Hi, here's the next project. Small monument masons and landscapers keep asking us how to get heavy stones into places a lorry crane can't reach: cemeteries, back gardens, courtyards. They want a motor cart with a crane on it, run by radio, so that one person can walk beside it and see what he's doing. The crane has to lift 980 kg at 3.7 m from its own axis and swing most of the way round, 290° at least. Some days they only haul, so the crane must come off on site without a second machine, and the bare cart then carries 1,600 kg.

It has to pass a gateway 1.25 m wide and 2.6 m high, be no longer than 4.2 m, and weigh under 1.5 t so it can go on a trailer. It should turn round in a 6 m yard without tearing up the lawn, keep all wheels down with one on a 60 mm kerb, climb 20% with a full deck, and do about 3 km/h as a bare cart. Slower is fine with the crane aboard. For lifting it must stand level where the ground falls 300 mm from one corner to another. It works outdoors all day with no socket near. It must refuse an overload, and any stop button or a lost radio signal has to stop everything. The wheels are the small trailer type our customers already stock: four M12 bolts on a 100 mm circle, 60 mm centre bore.

We'd build about 30 a year, priced mid-market: a family firm must be able to afford it, but it mustn't feel flimsy. We have an ordinary machine builder's works with machining, fabrication, paint and assembly, and the usual subcontractors for castings, forgings, plastics, gears, heat treatment, plating, hydraulics and electronics.

# The design

**A tonne at 3.7 m on a machine that fits a gateway**

The rated load gives 980 × 9.81 × 3.7 = 35.6 kN m about the slew axis. With roughly 2.7 kN m for the boom's own weight, I design for 38.3 kN m.

On its wheels the machine can't do this. The tyres' outer edges stand 0.485 m from the middle, so a sideways load tips it with 980 × (3.7 − 0.485) = 3,150 kg m, and 1,210 kg of machine hold it with under 600. It needs a wide stance that folds away.

Beams that slide out sideways are the simple answer. In a 1.25 m gateway each is at most 1.25 m long, and about 0.3 m must stay inside. The feet then stand 1.57 m from the middle. The load tips with 2,090 kg m, and the machine holds with about 1,630. They lose.

So I take four legs that stow upright at the corners, swing out 55°, fold down and draw out by 400 mm. The feet then stand 2.22 m to each side. Tipping takes 980 × (3.7 − 2.22) = 1,450 kg m, against about 2,400 held, a factor near 1.7. With the legs not drawn out, the feet are at 1.89 m and the factor falls to about 1.1. Without the carrier's 480 kg it would tip, 1,450 against 1,350. The limiter therefore allows the full moment only with all legs out and the carrier coupled, and half of it otherwise.

With the boom over one leg, the far foot may lift, and the loaded foot takes about 12 kN. At 2.01 m from the hinge, with the cylinder on a 346 mm lever, that is 70 kN, or 225 bar on a 63 mm bore. I buy 350 bar cylinders with lock valves on them. Swinging and drawing out are done by hand and pinned. Only the fold is powered, because it also levels the machine and lifts the frame.

**A cart that lets go of its crane**

A crane built into the cart would always take some 760 kg of the 1,600 kg deck load. I make two machines: a carrier with a flat deck, and a crane frame on legs, each with its own engine. The legs push the soles up to 374 mm lower than where they stand with the frame on the carrier. The frame lifts itself off and the carrier drives out.

For the return, two cones enter 46 mm sleeves and catch a carrier parked about 20 mm off. Four 20 mm shoulder screws then tie the machines together. Their lugs are slotted to take up welding errors.

Petrol wins over batteries. The crane's pump delivers 9 L/min at 235 bar, which is 3.5 kW. Three hours of that is over 10 kWh, about 300 kg of lead batteries, and a can of fuel is refilled on site.

**Boom and lift**

The boom hangs down beside the column when stowed, from a pivot 2.21 m up. A single extension would need 2.17 m of travel plus overlap, so a tube of about 2.45 m, and its end would be below the floor. Two extensions, of 1,035 and 1,135 mm, bring the stowed hook to rest on the deck.

The sections are S355 box tubes, 100 × 180 × 6 and 80 × 150 × 5. At the boom's mouth the first carries 22.9 kN m from the load, which gives 157 MPa. Fully out, its pads are 285 mm apart, so the mouth pads take 9.6 × 2,668 / 285 = 90 kN plus the boom's own weight. Polyamide pads cradle the corners to bring this into the webs, and welded stops take their drag.

A 90 mm lift cylinder gives 149 kN at 235 bar. On a 298 mm lever that is 44.6 kN m, against 39 needed with the boom level. The tightest place is near 30° up, about 33 of 37.

The first telescope cylinder has its rod fixed at the boom's heel, so its barrel travels and carries the valve block. Two short hoses lead from there to the second cylinder. The main hose bundle runs up the column's back, past the side of its head and along the boom, and hangs in one loop.

**Turning the column**

The column stands on a 42CrMo4 spigot in two taper roller bearings. At its 130 mm journal, 38.3 kN m over a section modulus of 216,000 mm³ gives 178 MPa.

A worm with 34:1 turns it. The motor's 300 N m at 40% efficiency give 4.1 kN m. With the machine 3° out of level the load asks 2.0 kN m. The worm's lead angle is 4.8°, so it should hold without a brake while friction stays above about 0.08. Grease and vibration can take it lower and let the load swing downhill, so the worm has a spring brake. It has to hold 2,000 / 34 = 59 N m, and holds 100. It sits on the worm's free end, because the oil tank leaves too little room for a longer motor, and the boom's hoses pass outside it. It opens at 20 bar, and slewing on level ground asks the motor for only 5, at which it would drag. So a double counterbalance valve on the motor, set to 140 bar with a pilot ratio of 3, holds back the return until the feed reaches (140 + 5) / 4 = 36 bar. Even when the load pushes with its full 59 N m, or 28 bar, the feed stays at (140 − 28) / 4 = 28 bar.

The base holds the lower bearing's seat, the register of the cover that carries the upper one, the wheel's room and a crossing worm bore. As a weldment it would need heavy rings with full seams around all of these. I cast it in ductile iron, in sand with one core and 1.5° of draft, parted under the flange, and machine only the seats, bores, holes and joint faces. Three ribs lead toward three of the four bolts, and the worm's block stiffens the fourth corner. Diagonally, one M20 bolt sees at most 38.3 / 0.39 = 98 kN. Tightened to 560 N m, it is preloaded to about 140 kN.

**Hauling over grass and kerbs**

Skid steering would scrub the turf, so the axles turn. With one steered axle at 25° the machine needs about 8.3 m to turn round. With both it needs 5.4 m. Each axle hangs under a ball slewing ring and is turned by a cylinder on a 170 mm arm. The front axle also rocks 5.2° each way, which lets one wheel stand 69 mm above the other.

One hydraulic motor per axle drives through a 7:1 reducer with differential and spring brake. Four wheel motors would double the reducers and brakes. Each wheel gets 308 N m, so the four push with 5.7 kN. A 20% slope with 2,080 kg asks 4.0 kN, which leaves 8% of the weight for rolling. In series the motors run at 15 L/min / 50 cm³ / 7 = 43 rpm, or 3.5 km/h. In parallel they give half that speed and the full torque.

**Making thirty a year**

Most pieces are S355, laser cut or sawn, folded and MAG welded. That needs no dies, only a welding jig for the crane frame. Stronger steel would save weight, but the limit doesn't force it. The carrier's frame is galvanised, the legs are zinc plated, and the crane and its frame are painted. The ribbed axle tubes are an aluminium extrusion, held to the gear cases by tie rods. Cylinders, valves, engines, rings, wheels and radios are bought.

The frames are welded and coated first. Then the engine bay is filled from above, the axles go underneath, and the deck closes it. The crane frame is lowered on, followed by slew base with column, boom, power pack, legs and boards. The crane's valves and driver board are reached through a hatch. Grease nipples feed the slew gear, the boom pivot and the leg swings, and shims under the wear buttons take up play.

Stop buttons, the collision cords at both ends and the receivers' stop relays lie in series with the solenoids' supply. A link cable joins both machines' loops.

**Against the brief**

- Load and reach: holding 980 kg at 3.70 m is met by calculation, with 39 of the lift cylinder's 44.6 kN m. Whether the boom draws out that far under load hangs on the pad friction below. I estimate at most 237 MPa in the main sections, two thirds of yield, still to be tested, and the welds' fatigue life must be worked out.
- Slew: 325° for 290°, met.
- Deck: 1,600 kg, met at the wheels, with 520 kg on each on level ground and 650 allowed. On a 20% slope the lower pair comes to about 630 kg each with a low, centred load, so a tall stone must not go up there at full weight. The brief wants that too, so wheels of the same fit but a higher rating are needed, worked out for the tallest stone; they may cost more, and customers may not stock them. The frame is to be load tested.
- Crane off on site: met on level ground, where the frame rises 374 mm and its brackets reach only 156 mm below the deck's top.
- Width 1.12 m over the feet, height 2.31 m, length 3.67 m: met, against 1.25, 2.6 and 4.2 m.
- Mass: budgeted at 1,210 kg, and 30 kg for the boards, their pockets and stops, and the slew brake with its valve. The S355 walls may bring it nearer 1,390 + 30 = 1,420 kg, which is still under 1.5 t but with little to spare, so it must be weighed, and what is still to be added may take 1,500 − 1,420 = 80 kg at most.
- Turning in 5.4 m for 6, kerb of 69 mm for 60 and 3.5 km/h for 3: met by calculation. The 20% slope at full weight is missed: the wheels as drawn bear only a low load there, and whether 8% is enough for rolling must be tried on grass. Lawn damage is to be tested.
- Levelling over 300 mm: met, with 374 mm. With both feet of one side 300 mm down, they stand only 2.14 m out, and the tipping factor on that side falls to about 1.5.
- Wheel fit: met, with four M12 bolts on a 100 mm circle and a 60 mm bore. Whether customers stock the stronger wheels must be checked.
- Overload and stops: sensors, valves and stop relays are provided. The limiter's software is still to be written, and all of it to be tested.
- A day's work away from a socket: both engines burn petrol. Running time is to be tested.
- Price: not costed, so whether a family firm can afford it is still open.

Of these weak spots I accept the first two, and the others stay open:

- A loaded foot presses on the ground with about 260 kPa, so soft turf needs boards. Four of them, 500 mm square, ride on edge in pockets on the side beams, with a stop beyond each end so that they can't slide out: with a heavier stone close in, the limiter allows a leg's cylinder 88 kN, so the foot 88 × 0.346 / 2.01 = 15 kN, and 15 / 0.25 = 60 kPa. That bends a board with 0.56 kN m across its middle. In 30 mm of birch plywood this gives 7.4 MPa, or 15 if only half the width carries, and such plywood breaks above 30. The four weigh 20 kg.
- The axle gear cases hang 107 mm above the ground, and so clear the kerb by 47.
- At a pad friction of 0.2 the first extension needs an estimated 45 kN of push, and it has 47. The second needs 36 of 39. The friction must be measured on greased pads under load, and if it is higher, bigger cylinders must go in.
- A 125% proof load at full reach asks about 253 bar of the lift cylinder with the boom level and 260 near 30° up, and the relief opens at 250. The pump can't raise it there, so it must be hung on with the boom already in place, and the maker must confirm that the 250 bar cylinder and its valve hold 260.
- The carrier's pump takes 10.3 of its engine's 10.6 N m at the relief. That leaves nothing for wear or a hot day, so a stronger engine is needed. There is no oil cooler, and the oil's heat over a day's work must be worked out to see if it needs one.
- With the crane aboard, the stowed legs stand out before the collision cords, so only the low speed is allowed. The crane frame must get its own cord at each end, ahead of the legs, in the stop loop and level with the end beams, so that the carrier still drives out beneath it and the leg levers are reached over it. How far ahead depends on the stopping distance, still to be measured, and it costs length only beyond 0.5 m, where the feet overhead end.

The model that follows doesn't yet show the stronger wheels, the stronger engine or the extra cords. I won't release the machine until all three are in.

design.py (build123d, millimetres) builds the pieces and their assembly, and ends with product, the parts list, where each made piece names the folder of its shop programs. Its other words: bodies: what moves as one, the first standing still; joins: how the copies of a body hold; joints: a tree, each at 0 in the pose drawn; stops: copies that meet at the end of a range; loops: pins that close a linkage; couples: gears, screws, belts and cables; followers: pushed along until they touch; rolls: how it runs on the floor; cables: drawn only; order: each copy with the way it comes from, and how far; show: about six seconds of the product at work; along: threaded on before the wire is fixed; carries: the load of its use; yearly: how many are made in a year; spec: the ratings, loads, sizes and flows of such a product; drives: what moves each axis; tools: tool points with their payload. Part 1 of 6:

FILE: design.py
"""Radio-controlled four-wheel carrier with a four-legged crane frame and a 3.6 tonne-metre column crane."""

import functools
import math
from collections import namedtuple

from build123d import *


def across(size, centre=0):
    return centre - size / 2, centre + size / 2


def polar(r, angle):
    return r * math.cos(math.radians(angle)), r * math.sin(math.radians(angle))


def turn(point, angle):
    return tuple(Vector(point).rotate(Axis.Z, angle))[:2]


def corners(x, y):
    return [(x, y), (-x, y), (-x, -y), (x, -y)]


Tube = namedtuple("Tube", "w h wall")  # box section; its corner radius is twice the wall
Ram = namedtuple("Ram", "outer bore rod neck length stroke eye foot head")  # the barrel runs from neck to length off the foot pin; widths of both eyes
Bush = namedtuple("Bush", "bore outer length")
Race = namedtuple("Race", "bore outer width")
Room = namedtuple("Room", "tube beside above r")  # round a sliding section: the gaps, and the radius of the corners

# Fits, on the diameter
RUN = 0.1  # a pin in a bush or reamed hole
PRESS, PRESS_MOST = 0.002, 0.09  # a bush in its seat, as a share of its diameter; its bore closes in by as much
SEAT = 0.015  # a tight seat of a rolling bearing
SLIP = 0.2  # cut plates that slot together
END_PLAY = 0.5
EDGE_BREAK = 0.3  # on cut and sawn edges
THROUGH = 5000
CLEAR = {3: 3.4, 4: 4.5, 5: 5.5, 6: 6.6, 8: 9, 10: 11, 12: 13.5, 20: 22}
PITCH = {3: 0.5, 4: 0.7, 5: 0.8, 6: 1, 8: 1.25, 10: 1.5, 12: 1.75, 16: 2, 20: 2.5, 24: 3}
DRAIN_D = 10  # vents in closed hollows
KEEPER_D, KEEPER_T, KEEPER_BOLT, KEEPER_HOLE = 46, 5, 12, 26
KEY_W, KEY_H, KEY_L, KEY_DEPTH = 8, 7, 40, 4  # DIN 6885 A, for shafts of 22 to 30
RIVET_HOLE, RIVET_L, RIVET_PLAIN = {5: 7, 6: 9, 8: 11}, {5: 12, 6: 14, 8: 16}, 5  # blind rivet nuts
RIVET_GRIP = 3  # the thickest wall that they grip; the long kind has so much more plain shank, for walls up to 6
SHOULDER_THREAD = 22  # ISO 7379, M16
HEAD_FLAT, PIN_STOP = 16, (10, 34, 6)  # a flat on a pin's head, and the bar beside it that keeps the pin from turning
CLEVIS_D, CLEVIS_HEAD, CLEVIS_CLIP = 20, (28, 4), (19, 23.5, 1.2)  # DIN 471 20, at its mean width

# Carrier frame
WHEELBASE, TRACK = 1300, 760
DECK_L, DECK_W, DECK_T, DECK_Z = 1860, 770, 18, 616
RAIL, CROSS_TUBE = Tube(40, 60, 4), Tube(40, 60, 3)
RAIL_Y, RAIL_Z = (DECK_W - RAIL.w) / 2, DECK_Z - DECK_T - RAIL.h  # its underside
CRADLE_X, CRADLE_T = 224, 2.5
RING_PLATE, RING_PLATE_T = (260, 170), 10
CROSS_X = (CRADLE_X - 2, *across(RING_PLATE[0] + RAIL.w, WHEELBASE / 2), (DECK_L - RAIL.w) / 2)
DECK_SCREWS = (-840, -330, 330, 840)
BUFFER, BUFFER_DOWN = (64, 24, 12), 7  # from the middle of a rail's outside
COUPLING_X, COUPLING_Z, COUPLING_T, COUPLING_GRIP = 575, 526, 16, 70
CONE_D, CONE_L, CONE_LAND, CONE_SHANK, DOCK_D, DOCK_PLAY = 44, 55, 10, 45, 68, 2  # two cones catch a carrier that is parked up to 20 off
DOCKS = [(CROSS_X[0] + (RAIL.w + DOCK_D) / 2, y) for y in across(580)]
CRADLE_LINE = ((-CRADLE_X, 235), (-182, 187), (28, 187), (CRADLE_X, 257))
ENGINE_Z, ENGINE_PLATE_T, ENGINE_AT, ENGINE_BOLT, PUMP_BOLTS = 272, 4, (-75, -175), 60, 84
STARTER_POLE = (8, -128, 120)  # from the engine's shaft
GUARD_Z, GUARD_HOLES, STOP_AT, KEY_AT, PANEL_D = (454, 508), range(-87, 181, 53), (-269, 470), (-252, 427), 16
STOP_PLATE_AT, STOP_PLATE, STOP_PLATE_T = (-268, 455), (80, 90), 1.5
GUARD_HOLE_D, FUEL_TAP_AT, FUEL_LINE, FUEL_ENDS = 16, (0, 483), (-17, 11), (-54, 68)  # the tap's screw; its bore and ends from there
FUEL_WAYS = [(x, sum(GUARD_Z) / 2) for x in GUARD_HOLES[::4]]
STOP_PLATE_SCREWS = [(STOP_PLATE_AT[0] + x, STOP_PLATE_AT[1] + z) for x, z in corners(STOP_PLATE[0] / 2 - 6, STOP_PLATE[1] / 2 - 6)]
CORD_SWITCH_X, CORD_SWITCH_SCREWS, CORD_X = 865, 44, 955
CORD_D, CORD_DROP, CORD_EYE = 3, 16, 47  # under the rail; the eye from its switch's middle
PULLEY_R, PULLEY_H, PULLEY_TAB = 12, 14, (28, 24, 6)  # turns the cord into the line of the switch's plunger
PULLEY_AT = (CORD_X - PULLEY_R, RAIL_Y - PULLEY_R)
MANIFOLD_Y, MANIFOLD_Z, MANIFOLD_BOLTS = (-130, 110), (304, 405), ((-100, 355), (80, 355))
HOSE_WAYS, HOSE_WAY_D, WIRE_WAY, WIRE_WAY_D = ((-45, 350), (15, 350), (40, 450)), 44, (RAIL_Y, 515), 14  # y and z
HOSE_SLOT = ((-175, 10), (-40, 10), 44)
COILS_X, COILS_SCREWS = -93, (-70, 50)
RESERVOIR_AT, RESERVOIR, RESERVOIR_BOLTS = (-104, 190), (190, 240, 215), 270
OIL_CAP = (94, 43)  # from the reservoir's middle; it lies between the crane's two beams, but partly under the slew brake, so oil is best filled in with the crane off
CARRIER_BATTERY, CARRIER_CASE, CARRIER_RECEIVER = (100, 70, 90), (105, 280, 0), (200, 430)  # x, y and turn; y and z
FUEL_CAP = (135, -85)  # from the engine's shaft
DECK_HOLES = {130: [Vector(ENGINE_AT) + FUEL_CAP], 90: [Vector(RESERVOIR_AT) + OIL_CAP], DOCK_D + 4: DOCKS}
CARRIER_BAR, CARRIER_KG = 130, 1600  # at the relief valve the pump takes 10.3 N m of the engine's 10.6
AXLE_MOTOR_CM3, AXLE_RATIO = 50, 7

# Steering: x toward the end of the carrier, from the axle
STEER, STEER_ARM, ANCHOR_X = 25, 170, 262
RING_D, RING_RACE_D, RING_BORE, RING_H, RING_STEP = 250, 190, 130, 36, 7
RING_OUTER_BOLTS, RING_INNER_BOLTS = ([polar(r, 60 * k) for k in range(6)] for r in (110, 78))
TABLE, TABLE_T = (240, 440), 10
TABLE_Z = RAIL_Z - RING_H - RING_STEP - TABLE_T  # its underside
STEER_RAM, STEER_START = Ram(40, 32, 20, 20, 230, 148, CLEVIS_D, 41, 41), 74
FORK_GAP, FORK_T, FORK_R, FORK_W, FORK_WALL = STEER_RAM.foot + 1, 6, 14, 38, 36  # a strap over each eye puts its pin in double shear
HANGER_GAP, HANGER_T, ANCHOR_NOSE = 100, 6, 24
BRIDGE, BRIDGE_Z, BRIDGE_T = (256, 444), 400, 8
ARCH_GAP, ARCH_FOOT, ARCH_OPENING = 224, (178, 255), (105, 340)
SADDLE_T, SADDLE_BOLTS = 10, ((-16, 234), (16, 234))
RISER_Y, RISER_HOLES, RISER_HOLE_Z = 207, ((-69, 36), (0, 46), (69, 36)), 446
ROCK_Z, ROCKER, ROCKER_Z, ROCKER_T, ROCKER_LUG_T = 366, (270, 430), 420, 12, 15
ROCK_BUSH = Bush(25, 30, ROCKER_LUG_T)
ROCK = round(math.degrees(math.acos((BRIDGE_Z - ROCK_Z) / math.hypot(ROCKER[1] / 2, ROCKER_Z - ROCK_Z)) - math.atan2(ROCKER[1] / 2, ROCKER_Z - ROCK_Z)) - 0.05, 1)
POST_D, POSTS = 36, corners(78, 50)
WINDOW_W, WINDOW_Y = 150, (85, 190)  # lighten the rocker plate and the bridges' tops
LEVER_SCREWS = ((128, 374), (198, 374))

# Axles and wheels
TYRE_D, TYRE_W, TREAD_LUGS, TREAD_DEPTH = 430, 210, 14, 16
AXLE_Z = TYRE_D / 2
RIM_D, RIM_W, RIM_DISC = 206, 176, (5, 9)
WHEEL_BOLTS = [polar(50, 45 + 90 * k) for k in range(4)]
GEAR_CASE_W, AXLE_TUBE, AXLE_TUBE_L, AXLE_BORE, TIE = 140, 100, 271, 54, 34
AXLE_RACE, AXLE_SEAL, SEAL_PLATE_T = Race(30, 62, 16), Race(45, 55, 7), 12  # bearing 6206-2RS
AXLE_PILOT, AXLE_FLOAT = 4, 1  # each bearing stands out of the tube and centres the next piece; the inner one floats
AXLE_SEATS = (AXLE_RACE.width - AXLE_PILOT + AXLE_FLOAT, AXLE_RACE.width - AXLE_PILOT)
STUB_D, STUB_END_L, OUTPUT_D = 37, 50, 46
HUB_D, HUB_PILOT, HUB_FLANGE_T, HUB_L, HUB_SEAT_L = 130, 60, 12, 58, 48
HUB_Y = GEAR_CASE_W / 2 + AXLE_TUBE_L + AXLE_PILOT
TIE_L, TIE_OUT = 310, 11
STUB_KEYS = (GEAR_CASE_W / 2 - STUB_END_L + KEY_L / 2 + 3, HUB_Y + HUB_SEAT_L / 2)

# Crane frame
# Frame, legs, column and boom are sized for S355: the rated load gives at most 237 MPa in their sections, two thirds of its yield
CORNER_X, CORNER_Y = 1040, 440  # the legs' swing axes
SIDE_BEAM, SIDE_BEAM_Z = Tube(80, 160, 8), 656
BEAM_TOP, BEAM_BOTTOM = SIDE_BEAM_Z + SIDE_BEAM.h / 2, SIDE_BEAM_Z - SIDE_BEAM.h / 2
FRAME_INSIDE = 2 * CORNER_Y - SIDE_BEAM.w
END_BEAM, END_BEAM_X = Tube(60, SIDE_BEAM.h, 5), 968
CRANE_BEAM, CRANE_BEAM_X = Tube(120, 80, 6), 154  # either side of the slew axis
SEAT_L, SEAT_W, SEAT_T, SEAT_X = 580, 80, 20, 146
SEAT_Z = DECK_Z + CRANE_BEAM.h + SEAT_T
SLEEVE_D, SLEEVE_Z = 80, (549, 767)
SWING_BUSH, SWING_FLANGE_D, SWING_FLANGE_T = Bush(40, 46, 40), 60, 4
SWING, NIPPLE_ANGLE = 55, 55
CORNER_T, CORNER_TAIL = 15, 110
INDEX_T, INDEX_R, INDEX_D, INDEX_RIM = 18, 56, 16, 22
FISHPLATE_L, FISHPLATE_T, FISHPLATE_NOTCH, FISHPLATE_HOLES = 165, 6, 66, (-40, 60)
NAME_PLATE, NAME_PLATE_Z = (128, 36, 4), 670
GROUND_BOARD, GROUND_BOARD_T = 500, 30  # for the feet on soft turf; two ride on edge in a pocket on each side beam
POCKET_X, POCKET_Z, POCKET_L, POCKET_H, POCKET_T, POCKET_GAP = 480, 600, 300, 110, 4, 0.5
BOARD_STOP, BOARD_STOP_GAP = (2 * GROUND_BOARD_T, 100, 6), 2  # beyond each end of the boards
LUG_W, LUG_R, LUG_T, LUG_Y, LUG_SLOT = 110, 38, 10, (422, 456), (29, 23)  # the slot takes up what welding and the deck are off
GUIDE_X, GUIDE_W, GUIDE_H, GUIDE_T, GUIDE_FLARE, GUIDE_ROOT = 393, 62, 68, 8, 28, 70
TRAY_X, TRAY_Z, TRAY_T, TRAY_LIP = (-905, -180), 726, 3, 50
TRAY_WINDOW = (260, 160)  # under the tank's drain plug

# Leg bracket: x outward from the swing axis, z above the floor
HINGE, RAM_FOOT = (160, 549), (15, 929)
CHEEK_T, CHEEK_GAP, CHEEK_X, CHEEK_BOTTOM, CHEEK_SHOULDER, CHEEK_CROWN = 6, 79, (-65, 196), 460, 840, 58
CHEEK_WINDOW_X, CHEEK_WINDOWS, CHEEK_SLITS = 116, (626, 692), (594, 659, 724)
BRACKET_BACK, BACK_T = 65, 8
RIB_T, RIB_Z, RIB_X, RIB_W, RIB_ROOT = 12, (494, 532, 771, 808), (-78, 125), 120, 30
RIB_TOP = RIB_Z[-1] + RIB_T
LEG_PIN_D, PLUNGER_D, PLUNGER_LIFT = 25, 24, 20
HINGE_BUSH, HINGE_SLEEVE_D, HINGE_SLEEVE_L = Bush(LEG_PIN_D, 30, 30), 40, 78
LOOP_X, LOOP_Z, LOOP_Y = (-85, 100), (765, 905, 1165), (68, 80, 90)  # the corners of the hoses' loop; the lanes of both hoses and the lead
LOOP_WAY = Vector(LOOP_X[1] - LOOP_X[0], LOOP_Z[1] - LOOP_Z[0]).normalized()
LOOP_CLIP, LOOP_CLIP_FOOT = Vector(LOOP_X[0], LOOP_Z[0]) + LOOP_WAY * 135, 19
SENSOR_D, SENSOR_L, SENSOR_GAP = 8, 30, 1
SENSOR_PAD, SENSOR_PAD_T = (30, 18), 10  # stands on edge

# Leg: x across it and z along it, from the hinge
LEG_LEAN, TILT = 1.8, 100
LEG_MID, LEG_DEPTH, LEG_W, LEG_Z = 8, 148, 64, (-20, 1325)
CAP_T, CAP_LEG = 3, 46
WEB_T, WEB_W, WEB_START, WEB_HOLES = 2.5, 104, 30, (290, 525)
HEEL_T, HEEL_SLOT = 6, ((54, 12), (54, 90), 14)
PATCH_W, PATCH_H, PATCH_Z, PATCH_T = 134, 120, 455, 4
DOUBLER_H, DOUBLER_Z, DOUBLER_T = 145, 862, 6
LOCK_D, LOCK_HOLE, LOCK_Z, LOCK_STEP, LEG_OUT = 20, 22, 853, 200, 400
RAM_HEAD, LEG_LUG_T, LEG_LUG_R, LEG_LUG_Z = (-130, 1172), 6, 33, (1075, 1320)
STRAP_W, STRAP_H, STRAP_T = 44, 70, 5
YOKE_H, YOKE_T, YOKE_WELD = 50, 10, 3  # the yoke on the cylinder's side reaches from lug to lug, and stands proud of them for its seams
LOCK_SHIFT = 0.8  # of the inner leg's holes, away from the cylinder: the pin takes the tail's load before the channel does
INNER_LEG, INNER_Z = Tube(50, 140, 4), (420, 1601)
STOP_D, STOP_L = 12, 62
CATCH_Z, CATCH_D, CATCH_L, CATCH_SLOT = 600, 13, 12, 14  # a bush on the inner leg runs in a slot of the outer one, and stops it when it is out
OUT_SENSOR_Y, OUT_SENSOR_Z = 10, CATCH_Z + LEG_OUT  # its pad; it sees the bush at the slot's end, and nothing before
LEAD_Y, SADDLES_Z, SADDLE_GAP = (16, 30), (120, 500, 880), 5  # its lead's lanes down the leg and up the bracket
BRACKET_SADDLE_Z = RIB_Z[-1] - RIB_T
FLANGE_HOLE, CHAIN_Z = (19, 1000), 790  # from a channel's back, and along it; where the lock pin's chain is fast
ARM, ARM_END = Tube(50, 40, 3), 385
ARM_START, ARM_Z = LEG_MID - INNER_LEG.h / 2, INNER_Z[1] + ARM.h / 2
ELBOW_T, ELBOW_TAIL, ELBOW_NOTCH, ELBOW_REACH = 4, 1438, 64, 290
BOW_T, BOW_AT, BOW_R = 6, (-28, 1532), 24
BOSS_D, BOSS_L, SPINDLE_D = 60, 50, 24
BALL_D, BALL_REACH, SOCKET_H, SOCKET_STUD, SOCKET_STUD_L = 36, 37, 22, 20, 20
FOOT_D, FOOT_T, SOLE_D, SOLE_T, FOOT_CIRCLE, FOOT_PEG_D = 228, 8, 242, 18, 160, 21
FOOT_BOLTS, FOOT_PEGS = ([polar(FOOT_CIRCLE / 2, start + 90 * k) for k in range(4)] for start in (0, 45))
FOOT_POSE = {(-1, -1): (38, 0), (-1, 1): (35, 0), (1, -1): (0, 40), (1, 1): (35, -10)}  # droop and yaw
LEG_RAM = Ram(73, 63, 40, 25, 716, 612, LEG_PIN_D, CHEEK_GAP - 1, LEG_W - 2)
LEG_RAM_TOP = tuple(h + d for h, d in zip(HINGE, turn(RAM_HEAD, -LEG_LEAN)))
LOCK_VALVE_X, LOCK_VALVE_Z, LOCK_VALVE_SCREWS, LOCK_PIPE_Z = (-84, -52), (65, 165), (90, 140), 680
GROUND_SWITCH_Z = 115

# Slew base: about the slew axis, the worm along y
SLEW_X, SLEW, WORM_YAW = 40, 325, 30
CRANE_BAR, RELIEF_BAR, CRANE_FLOW = 235, 250, 9  # L/min
SLEW_BAR, TELE_BAR = 140, 200  # port reliefs guard the slew motor and the telescope's push
BASE_W, BASE_BOLT, BASE_FLANGE, BASE_DRAFT = 340, 138, 32, 1.5
BASE_BOLTS = [turn(c, WORM_YAW) for c in corners(BASE_BOLT, BASE_BOLT)]
SPOT_D, SPOT_DEPTH, FOOT_PAD_D, PARTING = 42, 2, 60, SEAT_Z + 3
BASE_RIBS = [WORM_YAW + angle for angle in (45, -45, -128)]  # toward three bolts, the last clear of the motor; the worm's block stays the fourth
BASE_RIB_W, BASE_RIB_TOE, BASE_RIB_SLOPE, BASE_RIB_R = 80, 172, 20, 45
BASE_ROOT_R, WORM_FACE_R, WORM_FACE_END = 6, 2, -46  # radii from the flange up to the drum and to the worm's two faces, which are milled up to this x
HOLDING_HOLES = [polar(165, 10 + 90 * k) for k in (-1, 0, 1)]
DRUM_W, BASE_TOP, BASE_BOTTOM, BASE_BOSS_D = 236, 840, 640, 180
ROOM_D, ROOM_FLOOR, FLOOR_PAD_D, REGISTER_D, REGISTER_H = 189, 752, 154, 194, 12
MODULE, TEETH, WORM_D, BACKLASH = 5, 34, 60, 0.3
WORM_X, WORM_Z, WORM_L, WORM_NECK_D, WORM_COLLAR_D = -(MODULE * TEETH + WORM_D) / 2, 795, 90, 46, 51
WORM_BLOCK_W, WORM_BLOCK_L, WORM_FACE_Z, WORM_BOLT = 96, 236, 749, 35
WORM_RACE = Race(45, 75, 20)  # taper roller bearing 32009
WORM_NOSE, WORM_SOCKET, WORM_KEYWAY, SHIM_T = 10, 50, 36, 0.5
WORM_SPAN = WORM_BLOCK_L + 2 * SHIM_T  # over both shims
ADAPTER_T, ADAPTER_PILOT, ADAPTER_NIPPLE, WORM_SHIM_W = 20, 5, 6.5, 88
WORM_CUP_SHORT, CAGE_OUT, CAGE_ROOM_D = 4.5, 2, 68  # a taper bearing's cage stands out behind its cup; the adapters bear on the cup alone
MOTOR_PILOT, MOTOR_BOLTS, MOTOR_SHAFT, MOTOR_FLANGE_T = 82.55, 106.4, 25, 14  # SAE A flange
UPPER_RACE, LOWER_RACE, CUP_SHORT, CUP_FIT = Race(130, 180, 32), Race(90, 140, 39), 7, 0.04  # taper roller bearings 32926 and 33018, back to back
UPPER_RACE_Z, LOWER_RACE_Z, CUP_SHOULDER, JOURNAL_PLAY = 865, BASE_BOTTOM - 1, 6, 0.04  # their outer faces; the load turns with the cones, so these slide on
THRUST_D, THRUST_T = 146, 5
WHEEL_Z, WHEEL_FACE, WHEEL_BORE, WHEEL_FLATS = (ROOM_FLOOR + THRUST_T, 805), 50, 120, 104  # its seat
WHEEL_COLLAR_D, WHEEL_TOP = 140, UPPER_RACE_Z - UPPER_RACE.width - END_PLAY  # the collar reaches up to the bearing's cone
SPIGOT_TAPERS, TAPER_R, FLAT_R, CONE_EDGE = ((690, 745), (812, 830)), 40, 5, 2  # from journal to seat and from seat to journal; radii at the flats' end and under the neck
WHEEL_D, THROAT_R = 183, (WORM_COLLAR_D + 1) / 2  # the worm is screwed in past the wheel
COVER_D, COVER_RIM, COVER_TOP, COVER_BOSS_D = 236, 858, 878, 194
COVER_BOLTS = [polar(107, 22.5 + 45 * k) for k in range(-3, 3)]
SLEW_SEAL = Race(150, 180, 12)
NECK_D, NECK_Z, NECK_BORE, NECK_BEVEL = 150, (UPPER_RACE_Z, 965), 110, 18
NECK_FLOOR, NECK_DRAIN = (890, 900), 25  # a funnel and a bore right through drain the column
RETAINER_D, RETAINER_T, RETAINER_BOLTS = 150, 12, [polar(28, 90 + 120 * k) for k in range(3)]
SLEW_STOP_AT, SLEW_STOP_W, SLEW_STOP_FOOT, SLEW_STOP_T = 105, 28, 56, 20  # a block on the cover's far side and a lug on the neck end the slew
SLEW_LUG_Z, SLEW_LUG_R = COVER_TOP + 2, (COVER_BOSS_D / 2, COVER_BOSS_D / 2 + SLEW_STOP_T)

# Column: x from the slew axis, z above the floor
PIVOT, LIFT_FOOT = (-65, 2213), (104, 1155)
COLUMN_W, COLUMN_T, COLUMN_R, COLUMN_Z = 128, 8, 18, 985
COLUMN_BACK = ((-111, 2181), (-49, 987))  # where the fold of the back begins
COLUMN_FRONT = ((74, COLUMN_Z), (90, 1033, 200), (72, 1341, 1500), (28, 1529, 2500), (-7, 1745, 2000), (-31, 1960, 1500), (-36, 2150))
FRONT_PLATE, FRONT_T = ((64, COLUMN_Z + 2), (44, 1095), (-52, 2184)), 10  # up to the pivot's sleeve
FRONT_VENT_D, FRONT_VENT_UP = 20, 28
TYPE_PLATE, TYPE_PLATE_UP, TYPE_PLATE_SCREWS = (90, 100, 1), 705, corners(26, 40)  # from the front plate's fold
LINER, LINER_T = (70, 330), 8  # backs the seam of the column's foot from inside
COLUMN_FOOT, GUSSET_T = (170, 156), 8
HEAD_CAP_T, HEAD_CAP_IN, HEAD_R = 4, (3, 33), 42  # the cap's edge and fold, from the column's back
CRANE_PIN_D, CRANE_PIN_BORE, CRANE_CLIP = 40, 24, (37.5, 52, 1.75)  # DIN 471 40
CRANE_PIN_HEAD, CRANE_PIN_FLAT = (70, PIN_STOP[2]), 31  # on the far side
PIVOT_BUSH, PIVOT_SLEEVE_D, PIVOT_FLANGE = Bush(CRANE_PIN_D, 46, 40), 60, (58, 1.6)
LIFT_BOSS_D = 62
COLUMN_CLIPS, COLUMN_CLIP_Y = (340, 740), 28  # down the back from its top
BEACON_DOWN, BEACON_AT, BEACON_T = 265, (58, 46), 5
LIMIT_SWITCH, LIMIT_STUDS, LIMIT_STROKE = (-97, 2138), 20, 6
SWITCH_PLATE_X, SWITCH_PLATE_Z, SWITCH_PLATE_T = -67, (2104, 2144), 2  # its two slots
SWITCH_PLATE_CORNER = (22, 15)  # cut away, so that the stowed boom's lug stays clear of the plate at every setting
LIMIT_CAM, LIMIT_CAM_R = polar(36, 153.5), 23.5  # on the boom's lug; at the top of the lift it presses the switch 3.6

# Boom: x along it and z across it, from the pivot
BOOM_STOWED, LIFT = 71.5, 141.5
BOOM_W, BOOM_T, BOOM_R, BOOM_Z, BOOM_FACET = 132, 5, 10, (63, 275), 24
BOOM_MID, BOOM_TOP_END, BOOM_END = sum(BOOM_Z) / 2, 1381, 1440
LIFT_HEAD, BOOM_LUG_T = (301, 2), 10
CRANE_GRIP = BOOM_W + 2 * BOOM_LUG_T
HEEL_CAP_T, COLLAR_T, COLLAR_X, COLLAR_TOP = 6, 10, (1325, BOOM_END - 4), 148
MOUTH_SCREWS = ((1230, 250), (1275, 250))
LUG_CLIPS, WEB_CLIP, CLIP_OFFSET = ((150, 122), (360, 118)), (860, 130), (36, 26)
FIRST, FIRST_X, SECOND, SECOND_X = Tube(100, 180, 6), (4, 1487), Tube(80, 150, 5), (18, 1535)
PLUG_T, PLUG_IN = 6, 5  # plates that stiffen a section's end
PAD_L, PAD_FLAT, PAD_WRAP, PAD_RELIEF, PAD_PLAY = 100, 12, 60, 1, 0.4  # a pad bears on so much of the flange and so many degrees of the corner
PAD_STOP_T, PAD_END, PAD_WEAR = 5, 8, 2  # a stop at each of its ends takes the drag; from the section's end; how far it stands back
PEG_D, PEG_L, PEGS_APART, PEG_INSET = 10, 4.5, 52, 13
BUTTON_D, BUTTON_Z, BUTTON_SHIM, SLIDE_PLAY = 20, 30, 1, 0.5
SEAM_STRIP_W, SEAM_STRIP_T, BUTTON_SEAT = 25, 5, 30  # keep the buttons off the boom's two seams
THICK = Room(FIRST, (BOOM_W - FIRST.w) / 2 - BOOM_T, (BOOM_Z[1] - BOOM_Z[0] - FIRST.h) / 2 - BOOM_T, BOOM_R)
THIN = Room(SECOND, (FIRST.w - SECOND.w) / 2 - FIRST.wall, (FIRST.h - SECOND.h) / 2 - FIRST.wall, FIRST.wall)
BOOM_PADS_X, FIRST_PADS_X = (mouth - PAD_END - PAD_L / 2 for mouth in (BOOM_END, FIRST_X[1]))
BOOM_BUTTONS_X, FIRST_BUTTONS_X = 1350, 1420
HEAD_X, HEAD_T, HEAD_W, HEAD_Z, HEAD_STAY = 1445, 20, 132, (64, 372), (1390, 150)
TELE_ONE, TELE_TWO = (-40, 318), (30, 332)  # the two cylinders' axes, y and z
TELE_HEEL_X, TELE_FOOT_X, TELE_TIP_X, HEEL_BOLT = 35, 1393, 1506, (72, 287)
TELE_GAP, TELE_LUG_T, TELE_LUG_R = 20, 8, 22
TIP_FLOAT = 2  # the second rod's eye floats so far up, down and to each side, and the slender rod follows the rest of the tip's droop with under 200 N
FIRST_RAM = Ram(65, 55, 35, 24, 1259, 1035, CLEVIS_D, TELE_GAP - END_PLAY, TELE_GAP - END_PLAY)
SECOND_RAM = FIRST_RAM._replace(outer=60, bore=50, rod=32, stroke=1135, foot=0, head=TELE_GAP - 2 * TIP_FLOAT)  # its eye, 40 over the corners, passes through the ring nut
TELE_NOSE_D, TELE_NOSE_L, RING_NUT = 45, 35, (65, 12.5)
TELE_VALVE_X, TELE_VALVE_Y, TELE_VALVE_Z, TELE_PORT_Y = (400, 540), (-112, -70), (288, 346), -91
TELE_PORTS_X, BAND_W = (420, 520), 14  # on the block's top, toward the second cylinder
ELBOWS, ELBOW_L, PORT_D, PORT_L = ((440, 220), (482, 250)), 70, 14, 12  # x and z of their corners
SECOND_VALVE_X, SECOND_PIPE_X, SECOND_PORT_UP = (216, 290), (680, 1410), 42
GUIDE_RAIL, GUIDE_RAIL_X, GUIDE_SLOT = Tube(28, 14, 2), (110, 1190), 11  # keeps the first cylinder from buckling
SHOE_T, SHOE_SCREWS = 12, [(TELE_ONE[0] + 23, z) for z in across(22, TELE_ONE[1])]
TIP_T, TIP_START, TIP_HOLE_D, TIP_HOLES, TIP_EYE, HOOK_AT = 8, 1490, 21, ((1512, 167), (1583, 178)), (1513, 70), (1595, 62)
HOOK_DROP, HOOK_THROAT, HOOK_R, HOOK_T = 88, 18, 51, 28
HOOK_LEAN = math.degrees(math.acos((PIVOT[1] + turn(HOOK_AT, -BOOM_STOWED)[1] - DECK_Z - HOOK_R) / HOOK_DROP))  # stowed, it lies on the deck
LIFT_RAM = Ram(102, 90, 50, 40, 722, 568, CRANE_PIN_D, COLUMN_W - 2 * COLUMN_T - 2, BOOM_W - 2)
LIFT_TOP = tuple(p + d for p, d in zip(PIVOT, turn(LIFT_HEAD, -BOOM_STOWED)))
PAYLOAD_KG = 980

# Power pack and controls
TANK_AT, TANK_L, TANK_W, TANK_Z, TANK_T, TANK_LID_T = (-395, -135), 350, 230, (843, 1130), 2, 3
TANK_EAR, TANK_BOLTS = 33, [(x, z) for x in across(386) for z in (920, 1072)]
GAUGE_X, GAUGE_Z, SUCTION_AT = -15, (1018, 1094), (-35, 875)
FILTER_AT, FILTER_BOLTS, FILLER_AT, FILLER_D, FILLER_UP = (84, -50), 92, (-106, -50), 34, 5
SOCKET_L, TANK_DRAIN = 14, (60, -50)
STAND_T, STAND_FOOT, STAND_BOLT = 4, 42, (120, 28)
STAND_Y = TANK_W / 2 - TANK_T - STAND_T
STAND_BOLTS = [(TANK_AT[0] + x, TANK_AT[1] + y) for x, y in corners(STAND_BOLT[0], STAND_Y + STAND_BOLT[1])]
PEDESTAL_AT, PEDESTAL, PEDESTAL_T, PEDESTAL_FOOT = (-430, 270), (200, 170, 104), 3, 40
PEDESTAL_BOLTS = [(PEDESTAL_AT[0] + x, PEDESTAL_AT[1] + y) for x, y in corners(PEDESTAL[0] / 2 + 26, 60)]
FRAME_ENGINE_BOLTS, FRAME_SHAFT = corners(62, 40), (-75, 106)  # the shaft's face, y and z
HOOD_X, HOOD_Y, HOOD_TOP, HOOD_T, HOOD_FOOT = (-886, -625), (-290, 190), 1098, 1.5, 30
HOOD_BOLTS = [(x, y) for x in (HOOD_X[0] + 30, HOOD_X[1] - 30) for y in (HOOD_Y[0] - 19, HOOD_Y[1] + 19)]
HOOD_WAYS, HOOD_WAY_D, PANEL_WAY, LEG_WAY = ((-812, 1023), (-812, 879)), 64, (0, 840), (-75, 985)
HATCH_X, HATCH_Y, HATCH_LAP = (-858, -706), (-256, 156), 20  # valves, ports and board are reached from above
HATCH_SCREWS = [(x, y) for x in (HATCH_X[0] - HATCH_LAP / 2, HATCH_X[1] + HATCH_LAP / 2) for y in (HATCH_Y[0], sum(HATCH_Y) / 2, HATCH_Y[1])]
HOOD_KEY_AT, LEG_PORT_X, LEG_PORTS_Y = (-680, 860), -932, across(28, LEG_WAY[0])
HOOD_STOP, AERIAL_AT, TEST_PORT_AT, HOOD_SCREW_AT, STOP_HOLE = (-664, -200), (-648, -100), (-725, 1024), (-637, 966), 22.5
RECEIVER, RECEIVER_SCREWS, CRANE_RECEIVER = (130, 160, 24), 146, (40, 1018)
CRANE_VALVE_AT, CRANE_VALVE_L, CRANE_VALVE_H = (-800, -115), 230, 180
CRANE_VALVE_BOLTS = [(CRANE_VALVE_AT[0], y) for y in across(CRANE_VALVE_L + 30, CRANE_VALVE_AT[1])]
SELECTOR_AT, SELECTOR, SELECTOR_COIL, SELECTOR_SCREWS = (27, 79), (42, 56, 37), (36, 62), corners(14, 20)  # on the crane valve's inlet, from that valve's middle
CRANE_BATTERY, CRANE_CASE = (-745, 300, 0), (-770, 122, 0)
BATTERY, STRAP_BOLTS, BATTERY_STRAP_T = (150, 88, 94), 186, 2
CASE, CASE_WALL, CASE_BOLTS, CASE_GLANDS, CASE_GLAND_Z, LID_T = (160, 120, 46), 3, 178, range(-55, 56, 22), 30, 4
LID_SCREWS, BOARD, BOARD_HOLES, BOARD_Z = corners(73, 53), (130, 90, 1.6), corners(60, 40), 10
TERMINALS = {"battery": (-34, -38, 5.08, 2), "stop loop": (-21, -38, 5.08, 2), "coils": (-8, -38, 5.08, 9),  # first pole, pitch, poles
             "receiver": (52, 38, -3.5, 4), "beacon and sensors": (33, 38, -3.5, 7), "legs": (3, 38, -3.5, 14)}
CONSOLE_X, CONSOLE_W, CONSOLE_TOP, CONSOLE_T, CONSOLE_BOLTS = (-1010, -892), 580, 860, 3, 626
LEG_VALVE_X, LEG_VALVE_BOLTS, LEVER_TIP, HANDSET_AT = -958, 180, (-1350, 936), (-942, -195)
LEVEL_AT = (LEG_VALVE_X, 150)  # beside the legs' levers

S355, SHEET, ALLOY, BRONZE = "structural steel S355", "steel DC01", "alloy steel 42CrMo4", "phosphor bronze"
ZINC, BLUE, RED, BLACK, GREY = "zinc steel", "#2346b4 paint", "#e6231e paint", "#17181a paint", "#6d7074 paint"
PX, PY, PZ = Vector(1, 0, 0), Vector(0, 1, 0), Vector(0, 0, 1)
SIDE = Rot(90, 0, 0)  # a plate drawn in x and y stands in x and z, its thickness toward -y
SIDES = [-PY, PY]
CUT = Mode.SUBTRACT
pieces = {}


def title(make):
    return make.__name__.removeprefix("make_").replace("_", " ").capitalize()


def made(material, finish=None):
    """Enters a piece that the shop makes in the parts list."""
    def enter(make):
        pieces[title(make)] = {"folder": make.__name__.removeprefix("make_"), "material": material, "finish": finish or material}
        return make
    return enter


def brushed(t, free=lambda edge: not edge.is_closed):
    """For a laser-cut piece that is too large to tumble: breaks the edges of its outline and cut-outs on both faces. free picks these edges."""
    def finish(blank):
        @functools.wraps(blank)
        def make():
            with BuildPart() as piece:
                add(blank())
                normals = {}
                for face in piece.faces():
                    for edge in face.edges():
                        normals.setdefault(edge, []).append(face.normal_at(edge @ 0.5))
                rims = [edge for edge, sides in normals.items() if abs(edge.length - t) > 0.01 and sides[0].get_angle(sides[-1]) > 45]
                chamfer(list(filter(free, rims)), EDGE_BREAK)
            return piece.part
        make.blank = blank
        return make
    return finish


def bought(name, finish=None, grams=None, threads=(), material="steel", **more):
    """Enters a standard part, or a part of a bought unit, in the parts list."""
    def enter(make):
        own = {"finish": finish, "grams": grams, "material": material, "threads": list(threads)} if grams else {}
        pieces[title(make)] = {"bought": name, **own, **more}
        return make
    return enter


def thread(d, start, way, length, male=False, pitch=None):
    return {"male": male, "d": d, "pitch": pitch or PITCH[d], "from": list(start), "to": list(Vector(start) + way * length)}


def mirrored(half):
    """A whole outline from its half at +x."""
    return [*half, *((-c[0], *c[1:]) for c in reversed(half))]


def lobe(centre, r):
    """An outline's way round a pin: an arc about it, met by tangents."""
    return (*centre, r, "lobe")


def outline(*points):
    """A face through points: (x, y), (x, y, radius), (x, y, -chamfer) or a lobe."""
    if sum(a[0] * b[1] - b[0] * a[1] for a, b in zip(points, points[1:] + points[:1])) < 0:
        points = points[::-1]
    lines = []
    for a, b in zip(points, points[1:] + points[:1]):
        ra, rb = (p[2] if len(p) == 4 else 0 for p in (a, b))
        run = Vector(b[:2]) - Vector(a[:2])
        lean, way = (ra - rb) / run.length, run.normalized()
        out = way * lean + way.cross(PZ) * math.sqrt(1 - lean * lean)
        lines.append((Vector(a[:2]) + out * ra, Vector(b[:2]) + out * rb))
    ends = []
    for p, before, after in zip(points, lines[-1:] + lines[:-1], lines):
        come, go = ((b - a).normalized() for a, b in (before, after))
        size = p[2] if len(p) == 3 else 0
        back = size * math.tan(math.radians(come.get_angle(go)) / 2) if size > 0 else -size
        ends.append((before[1] - come * back, after[0] + go * back, come if len(p) == 4 or size > 0 else None))
    edges = []
    for (a, b, tangent), following in zip(ends, ends[1:] + ends[:1]):
        if (b - a).length > 1e-6:
            edges.append(Edge.make_line(a, b) if tangent is None else Edge.make_tangent_arc(a, tangent, b))
        if (following[0] - b).length > 1e-6:
            edges.append(Edge.make_line(b, following[0]))
    return Face(Wire(edges))


def rectangle(x, y, r=0):
    return outline((x[0], y[0], r), (x[1], y[0], r), (x[1], y[1], r), (x[0], y[1], r))


def disc(d, centre=(0, 0)):
    return Pos(*centre) * Face(Wire.make_circle(d / 2))


def slot(a, b, width):
    return outline(lobe(a, width / 2), lobe(b, width / 2))


def hexagon(flats):
    return outline(*(polar(flats / math.sqrt(3), 60 * k) for k in range(6)))


def box_section(tube):
    """A box section across x."""
    outer = rectangle(across(tube.w), across(tube.h), 2 * tube.wall)
    inner = rectangle(across(tube.w - 2 * tube.wall), across(tube.h - 2 * tube.wall), tube.wall)
    return Plane.YZ * Face(outer.outer_wire(), [inner.outer_wire()])


def bent(points, t, r):
    """The section of folded sheet that lies to the left of a line through points, with inside radius r."""
    ways = [(Vector(b) - Vector(a)).normalized() for a, b in zip(points, points[1:])]
    near, far = [], []
    for p, come, go in zip(points, ways[:1] + ways, ways + ways[-1:]):
        q, left = Vector(p) + PZ.cross(come + go) * (t / (1 + come.dot(go))), come.cross(go).Z
        radii = (0, 0) if abs(left) < 1e-9 else (r + t, r) if left > 0 else (r, r + t)
        near.append((*p, radii[0]))
        far.append((q.X, q.Y, radii[1]))
    return outline(*near, *reversed(far))


def fold(a, b, points, t, r):
    """A flange on the edge a to b of a plate that lies to the left of it; points are (outward, up)."""
    edge = Vector(b) - Vector(a)
    extrude(Plane(Vector(a), edge.cross(PZ), -edge) * bent([(0, 0), *points], t, r), edge.length, dir=edge)


def turned(*points, mode=Mode.ADD):
    """A body of revolution about z, from points (radius, z)."""
    revolve(Plane.XZ * outline(*points), Axis.Z, mode=mode)


def holes(d, *places):
    """Holes right through, along z."""
    with Locations(*places):
        Cylinder(d / 2, THROUGH, mode=CUT)


def rod(d, start, way, length, mode=Mode.ADD):
    add(Solid.make_cylinder(d / 2, length, Plane(Vector(start), z_dir=way)), mode=mode)


def drill(d, start, way, depth):
    rod(d, start, way, depth, CUT)


def countersink(d, start, way):
    """The seat of an ISO 10642 head."""
    add(Solid.make_cone(1.12 * d + 0.1, d / 2, 0.62 * d + 0.1, Plane(Vector(start), z_dir=way)), mode=CUT)


def block(x, y, z, r=0, mode=Mode.ADD):
    extrude(Pos(0, 0, z[0]) * rectangle(x, y, r), z[1] - z[0], mode=mode)


def at(origin, z=PZ, x=None):
    return Location(Plane(Vector(origin), x_dir=x, z_dir=z))


def pair(gap, t):
    """The places of two plates that stand either side of a gap."""
    return [Pos(0, -gap / 2, 0) * SIDE, Pos(0, gap / 2 + t, 0) * SIDE]


# ---- Pins, bushes, screws and other parts that recur; a screw without a lock nut has a thread-locking patch


def headed_pin(d, grip, flat=None):
    """A pin with a head, tapped for its keeper's bolt; z = 0 under the head, and its flat faces +x."""
    with BuildPart() as pin:
        r = (d - RUN) / 2
        turned((0, -KEEPER_T), (KEEPER_D / 2, -KEEPER_T, -1), (KEEPER_D / 2, 0, -0.5), (r, 0), (r, grip + END_PLAY, -1), (0, grip + END_PLAY))
        drill(KEEPER_BOLT, (0, 0, grip + END_PLAY), -PZ, KEEPER_HOLE)
        if flat:
            block((flat, KEEPER_D), across(KEEPER_D), (-KEEPER_T, 0), mode=CUT)
    return pin.part


def clevis_pin(grip):
    """z = 0 under the head."""
    r, groove, (head, high), (root, _, t) = (CLEVIS_D - RUN) / 2, grip + END_PLAY, CLEVIS_HEAD, CLEVIS_CLIP
    with BuildPart() as pin:
        turned((0, -high), (head / 2, -high, -1), (head / 2, 0), (r, 0), (r, groove), (root / 2, groove), (root / 2, groove + t + 0.1), (r, groove + t + 0.1), (r, groove + 4, -0.8), (0, groove + 4))
    return pin.part


def pin_stop(high):
    """Welded on beside a pin's head; x = 0 on the face that the flat bears on."""
    with BuildPart() as bar:
        extrude(rectangle((0, PIN_STOP[0]), across(PIN_STOP[1]), 2), high)
    return bar.part


def bush_radii(bush):
    """Bore and outside, before it is pressed in."""
    press = min(round(PRESS * bush.outer, 2), PRESS_MOST)
    return (bush.bore + press) / 2, (bush.outer + press) / 2


def plain_bush(bush):
    bore, r = bush_radii(bush)
    with BuildPart() as sleeve:
        turned((bore, 0, -0.4), (r, 0, -0.6), (r, bush.length, -0.6), (bore, bush.length, -0.4))
    return sleeve.part


def flanged_bush(bush, flange_d, flange_t):
    """z = 0 under the flange."""
    bore, r = bush_radii(bush)
    with BuildPart() as sleeve:
        turned((bore, -bush.length, -0.5), (r, -bush.length, -0.8), (r, 0), (flange_d / 2, 0), (flange_d / 2, flange_t, -0.5), (bore, flange_t, -1))
    return sleeve.part


def plain_sleeve(outer, bore, length, bevel=0.8):
    with BuildPart() as sleeve:
        turned((bore / 2, 0, -0.8), (outer / 2, 0, -bevel), (outer / 2, length, -bevel), (bore / 2, length, -0.8))
    return sleeve.part


def sawn_tube(tube, length, drains=()):
    """A box section along x, about its middle, with drain holes underneath; its ends are deburred inside and out."""
    with BuildPart() as beam:
        extrude(box_section(tube), length / 2, both=True)
        chamfer(beam.faces().filter_by(Axis.X).edges(), EDGE_BREAK)
        for x in drains:
            drill(DRAIN_D, (x, 0, -tube.h / 2), PZ, tube.wall)
    return beam.part


def ram_barrel(ram):
    """A cylinder's barrel along z from its foot pin; the piston lands on the bottom and on the gland."""
    with BuildPart() as barrel:
        rod(ram.outer, (0, 0, ram.neck), PZ, ram.length - ram.neck)
        drill(ram.bore, (0, 0, ram.neck + 12), PZ, ram.stroke + ram.bore / 2)
        drill(ram.rod + 0.1, (0, 0, ram.length), -PZ, ram.length / 2)
        if ram.foot:
            block(across(1.4 * ram.eye), across(min(ram.foot, 0.6 * ram.outer)), (0, ram.neck))
            rod(1.8 * ram.eye, (0, -ram.foot / 2, 0), PY, ram.foot)
            drill(ram.eye, (0, -ram.foot / 2, 0), PY, ram.foot)
    return barrel.part


def ram_rod(ram, closed):
    """Piston, rod and eye of that cylinder, fully in, with closed between its pins."""
    with BuildPart() as piston:
        rod(ram.bore - 0.1, (0, 0, ram.neck + 12), PZ, ram.bore / 2)
        rod(ram.rod, (0, 0, ram.neck + 12), PZ, closed - 2 * ram.neck - 12)
        block(across(0.7 * ram.rod), across(min(ram.head, 0.7 * ram.rod)), (closed - ram.neck, closed))
        rod(1.8 * ram.eye, (0, -ram.head / 2, closed), PY, ram.head)
        drill(ram.eye, (0, -ram.head / 2, closed), PY, ram.head)
    return piston.part


def raceway(race, tapered):
    """Where both rings of a bearing meet, from z = 0 up; a cone is widest at z = 0."""
    r, middle = race.bore / 2 + 0.16 * (race.outer - race.bore), race.width / 2
    between = [] if tapered else [(r, middle - 2), (r - 2, middle), (r, middle + 2)]
    return [(r + 2 * tapered, 1.3), *between, (r - 2 * tapered, race.width - 1.3)]


def inner_ring(race, tapered=False, edge=1):
    way = raceway(race, tapered)
    with BuildPart() as ring:
        turned((race.bore / 2, 0, -edge), (way[0][0], 0), *way, (way[-1][0], race.width), (race.bore / 2, race.width, -1))
    return ring.part


def outer_ring(race, short=0):
    """With its rolling elements, and its seals or cage. short: how far a taper bearing's cup stands back."""
    way = [(r + 0.03, z) for r, z in raceway(race, short > 0)]
    r, back = way[0][0] + 3, race.width - 1.3
    cage = [(r - 1, back), (r - 1, race.width + CAGE_OUT), (r - 3, race.width + CAGE_OUT), (r - 3, back)] * (short > 0)
    with BuildPart() as ring:
        turned((r, 1.3), (r, short), (race.outer / 2, short, -0.6), (race.outer / 2, race.width, -0.6), (r, race.width), (r, back), *cage, *reversed(way))
    return ring.part


def circlip(groove_d, outer_d, t):
    with BuildPart() as clip:
        extrude(disc(outer_d), t)
        holes(groove_d, (0, 0))
        block((0, outer_d), across(groove_d / 8), (0, t), mode=CUT)
    return clip.part


def hex_bolt(d, length):
    """ISO 4017."""
    flats, high = {6: (10, 4), 8: (13, 5.3), 10: (16, 6.4), 12: (18, 7.5), 16: (24, 10), 20: (30, 12.5)}[d]
    with BuildPart() as bolt:
        extrude(hexagon(flats), high)
        turned((0, 0), (flats / 2, 0), (flats * 0.58, flats / 16), (flats * 0.58, high - flats / 16), (flats / 2, high), (0, high), mode=Mode.INTERSECT)
        turned((0, -length), (d / 2, -length, -0.6), (d / 2, 0), (0, 0))
    return bolt.part


def cap_screw(d, length):
    """ISO 4762."""
    head, key = {3: (5.5, 2.5), 4: (7, 3), 5: (8.5, 4), 6: (10, 5), 8: (13, 6), 10: (16, 8), 12: (18, 10)}[d]
    with BuildPart() as screw:
        turned((0, -length), (d / 2, -length, -min(0.6, 0.12 * d)), (d / 2, 0), (head / 2, 0), (head / 2, d, -d / 10), (0, d))
        extrude(Pos(0, 0, d) * hexagon(key), -0.55 * d, mode=CUT)
    return screw.part


def sunk_screw(d, length):
    """ISO 10642."""
    with BuildPart() as screw:
        turned((0, -length), (d / 2, -length, -d / 10), (d / 2, -0.62 * d), (1.12 * d, 0), (0, 0))
        extrude(hexagon({6: 4, 8: 5}[d]), -0.44 * d, mode=CUT)
    return screw.part


@bought("ISO7380 M6x12")
def make_button_screw():
    with BuildPart() as screw:
        turned((0, -12), (3, -12, -0.6), (3, 0), (5.25, 0), (5.25, 0.5), (4, 2.6, 3), (2.4, 3.3), (0, 3.3))
        extrude(Pos(0, 0, 3.3) * hexagon(4), -2, mode=CUT)
    return screw.part


def hex_nut(d, flats, high, collar=0):
    with BuildPart() as nut:
        extrude(hexagon(flats), high)
        turned((d / 2, 0), (flats / 2, 0), (flats * 0.58, d / 10), (flats * 0.58, high - d / 10), (flats / 2, high), (d / 2, high), mode=Mode.INTERSECT)
        if collar:
            turned((d / 2, high), (0.47 * flats, high), (0.47 * flats, high + collar, -0.9), (d / 2, high + collar))
    return nut.part


@bought("ISO7040 M8")
def make_lock_nut():
    return hex_nut(8, 13, 6.8, 2.4)


@bought("ISO10511 M4")
def make_lock_nut_m4():
    return hex_nut(4, 7, 3.2, 1.8)


@bought("ISO4032 M6")
def make_nut_m6():
    return hex_nut(6, 10, 5.2)


@bought("ISO4035 M8x1")
def make_thin_nut_m8():
    return hex_nut(8, 13, 4)


@bought("ISO4035 M12x1")
def make_thin_nut_m12():
    return hex_nut(12, 18, 6)


@bought("ISO4035 M20x1.5")
def make_thin_nut_m20():
    return hex_nut(20, 30, 10)

def rivet_nut(d, more=0):
    # Drawn as a plain sleeve, without its flush head and the bulge behind the sheet
    long, plain = RIVET_L[d] + more, RIVET_PLAIN + more
    with BuildPart() as nut:
        turned((d / 2 + 0.2, 0), (RIVET_HOLE[d] / 2, 0), (RIVET_HOLE[d] / 2, -long, -0.4), (d / 2, -long), (d / 2, -plain), (d / 2 + 0.2, -plain))
    return nut.part


def bought_rivet_nut(d, grams, more=0):
    name = f"blind rivet nut M{d} x {RIVET_L[d] + more}, small head, grip {more or 0.5} to {RIVET_GRIP + more}"
    return bought(name, ZINC, grams, [thread(d, (0, 0, -RIVET_PLAIN - more), -PZ, RIVET_L[d] - RIVET_PLAIN)])


@bought_rivet_nut(5, 2)
def make_rivet_nut_m5():
    return rivet_nut(5)


@bought_rivet_nut(6, 4)
def make_rivet_nut_m6():
    return rivet_nut(6)


@bought_rivet_nut(8, 6)
def make_rivet_nut_m8():
    return rivet_nut(8)


@bought_rivet_nut(5, 2.5, RIVET_GRIP)
def make_long_rivet_nut_m5():
    return rivet_nut(5, RIVET_GRIP)


@bought_rivet_nut(6, 4.8, RIVET_GRIP)
def make_long_rivet_nut_m6():
    return rivet_nut(6, RIVET_GRIP)


@bought_rivet_nut(8, 7, RIVET_GRIP)
def make_long_rivet_nut_m8():
    return rivet_nut(8, RIVET_GRIP)


def shoulder_screw(shoulder):
    """ISO 7379, 20 mm, M16."""
    with BuildPart() as screw:
        turned((0, -shoulder - SHOULDER_THREAD), (8, -shoulder - SHOULDER_THREAD, -1), (8, -shoulder), (9.97, -shoulder), (9.97, 0), (15, 0), (15, 14, -1), (0, 14))
        extrude(Pos(0, 0, 14) * hexagon(10), -8, mode=CUT)
    return screw.part


@made(S355, ZINC)
def make_keeper():
    with BuildPart() as keeper:
        extrude(disc(KEEPER_D), KEEPER_T)
        holes(CLEAR[KEEPER_BOLT], (0, 0))
    return keeper.part


@made(S355, ZINC)
def make_pin_stop():
    return pin_stop(PIN_STOP[2])


@bought("ISO4017 M8x16")
def make_bolt_m8x16():
    return hex_bolt(8, 16)


@bought("ISO4017 M8x20")
def make_bolt_m8x20():
    return hex_bolt(8, 20)


@bought("ISO4017 M8x25")
def make_bolt_m8x25():
    return hex_bolt(8, 25)


@bought("ISO4017 M12x16")
def make_bolt_m12x16():
    return hex_bolt(12, 16)


@bought("ISO4017 M12x20")
def make_bolt_m12x20():
    return hex_bolt(12, 20)


@bought("ISO4017 M12x35")
def make_bolt_m12x35():
    return hex_bolt(12, 35)


@bought("ISO4017 M20x55 10.9")
def make_bolt_m20x55():
    """Holds the crane down, and is tightened to 560 N m."""
    return hex_bolt(20, 55)


@bought("ISO4762 M3x6")
def make_cap_screw_m3x6():
    return cap_screw(3, 6)


@bought("ISO4762 M4x12")
def make_cap_screw_m4x12():
    return cap_screw(4, 12)


@bought("ISO4762 M5x8")
def make_cap_screw_m5x8():
    return cap_screw(5, 8)


@bought("ISO4762 M5x16")
def make_cap_screw_m5x16():
    return cap_screw(5, 16)


@bought("ISO4762 M5x20")
def make_cap_screw_m5x20():
    return cap_screw(5, 20)


@bought("ISO4762 M5x45")
def make_cap_screw_m5x45():
    return cap_screw(5, 45)


@bought("ISO4762 M6x16")
def make_cap_screw_m6x16():
    return cap_screw(6, 16)


@bought("ISO4762 M6x20")
def make_cap_screw_m6x20():
    return cap_screw(6, 20)


@bought("ISO4762 M6x35")
def make_cap_screw_m6x35():
    return cap_screw(6, 35)


@bought("ISO4762 M6x40")
def make_cap_screw_m6x40():
    return cap_screw(6, 40)


@bought("ISO4762 M8x25")
def make_cap_screw_m8x25():
    return cap_screw(8, 25)


@bought("ISO4762 M8x30")
def make_cap_screw_m8x30():
    return cap_screw(8, 30)


@bought("ISO4762 M10x25")
def make_cap_screw_m10x25():
    return cap_screw(10, 25)


@bought("ISO4762 M10x35")
def make_cap_screw_m10x35():
    return cap_screw(10, 35)


@bought("ISO4762 M10x50")
def make_cap_screw_m10x50():
    return cap_screw(10, 50)


@bought("ISO4762 M12x30")
def make_cap_screw_m12x30():
    return cap_screw(12, 30)


@bought("ISO10642 M6x35")
def make_sunk_screw_m6x35():
    return sunk_screw(6, 35)


@bought("ISO10642 M8x40")
def make_sunk_screw_m8x40():
    return sunk_screw(8, 40)


# ---- Carrier frame


@made(S355, ZINC)
def make_rail():
    with BuildPart() as rail:
        add(sawn_tube(RAIL, DECK_L))
        drill(RIVET_HOLE[6], (0, -RAIL.w / 2, -BUFFER_DOWN), PY, RAIL.wall)
        for x in DECK_SCREWS:
            drill(RIVET_HOLE[6], (x, 0, RAIL.h / 2), -PZ, RAIL.wall)
        for end in (-1, 1):
            for x in across(CORD_SWITCH_SCREWS, end * CORD_SWITCH_X):
                drill(RIVET_HOLE[5], (x, 0, -RAIL.h / 2), PZ, RAIL.wall)
    return rail.part


@bought("rubber buffer 64 x 24 x 12 with steel core", "black rubber", 30, material="rubber NR")
def make_rail_buffer():
    long, wide, high = BUFFER
    with BuildPart() as buffer:
        block(across(long), across(wide), (0, high), 8)
        fillet(buffer.edges().group_by(Axis.Z)[-1], 3)
        holes(CLEAR[6], (0, 0))
        drill(12, (0, 0, high), -PZ, high - 5)
    return buffer.part


@made(S355, ZINC)
def make_cross_tube():
    return sawn_tube(CROSS_TUBE, DECK_W - 2 * RAIL.w, across(DECK_W - 4 * RAIL.w))


@made(S355, ZINC)
def make_ring_plate():
    a, b, c, d = corners(RING_PLATE[0] / 2, RING_PLATE[1] / 2)
    rim = lobe((0, 0), RING_D / 2 + 1)
    with BuildPart() as plate:
        extrude(outline(a, rim, b, c, rim, d), RING_PLATE_T)
        holes(RING_RACE_D - 6, (0, 0))
        holes(CLEAR[10], *RING_OUTER_BOLTS)
    return plate.part


@made(S355, ZINC)
def make_dock_sleeve():
    """Takes a cone of the crane frame; its top lies just under the deck's."""
    return plain_sleeve(DOCK_D, CONE_D + DOCK_PLAY, CONE_L)


@made(S355, ZINC)
def make_coupling_plate():
    """x toward the end of the carrier, from the pin."""
    with BuildPart() as plate:
        extrude(rectangle((-140, 62), (-26, 50), 10), COUPLING_T)
        holes(16, (0, 0))
        holes(12, (-122, 0), (-62, 0))
        extrude(slot((-97, 0), (-89, 0), 14), COUPLING_T, mode=CUT)
    return plate.part


@bought("shoulder screw ISO 7379 20 x 70, M16", ZINC, 270, [thread(16, (0, 0, -COUPLING_GRIP), -PZ, SHOULDER_THREAD, male=True)])
def make_coupling_pin():
    return shoulder_screw(COUPLING_GRIP)


@made(S355, ZINC)
@brushed(CRADLE_T)
def make_cradle():
    with BuildPart() as cradle:
        extrude(Plane.XZ * bent([(-CRADLE_X, RAIL_Z), *CRADLE_LINE, (CRADLE_X, RAIL_Z)], CRADLE_T, 6), DECK_W / 2, both=True)
        block(across(164, ENGINE_AT[0]), across(164, ENGINE_AT[1]), (0, ENGINE_Z), 15, CUT)
        for y, z in HOSE_WAYS:
            drill(HOSE_WAY_D, (-CRADLE_X, y, z), PX, 2 * CRADLE_X)
        for y in across(2 * WIRE_WAY[0]):
            drill(WIRE_WAY_D, (-CRADLE_X, y, WIRE_WAY[1]), PX, 2 * CRADLE_X)
        for y, z in MANIFOLD_BOLTS:
            drill(CLEAR[8], (-CRADLE_X, y, z), PX, CRADLE_T)
        for y in across(RECEIVER_SCREWS, CARRIER_RECEIVER[0]):
            drill(RIVET_HOLE[5], (CRADLE_X, y, CARRIER_RECEIVER[1]), -PX, CRADLE_T)
    return cradle.part


@made(S355, ZINC)
@brushed(ENGINE_PLATE_T)
def make_engine_plate():
    x, y = ENGINE_AT
    with BuildPart() as plate:
        extrude(rectangle(across(2 * (CRADLE_X - CRADLE_T)), across(DECK_W)), ENGINE_PLATE_T)
        holes(PUMP_BOLTS + 32, ENGINE_AT)
        holes(CLEAR[8], *((x + dx, y + dy) for dx, dy in corners(ENGINE_BOLT, ENGINE_BOLT)))
        holes(RIVET_HOLE[8], *((RESERVOIR_AT[0], y) for y in across(RESERVOIR_BOLTS, RESERVOIR_AT[1])))
        holes(RIVET_HOLE[6], *case_bolts(CARRIER_CASE), *strap_bolts(CARRIER_BATTERY))
        extrude(slot(*HOSE_SLOT), ENGINE_PLATE_T, mode=CUT)
    return plate.part
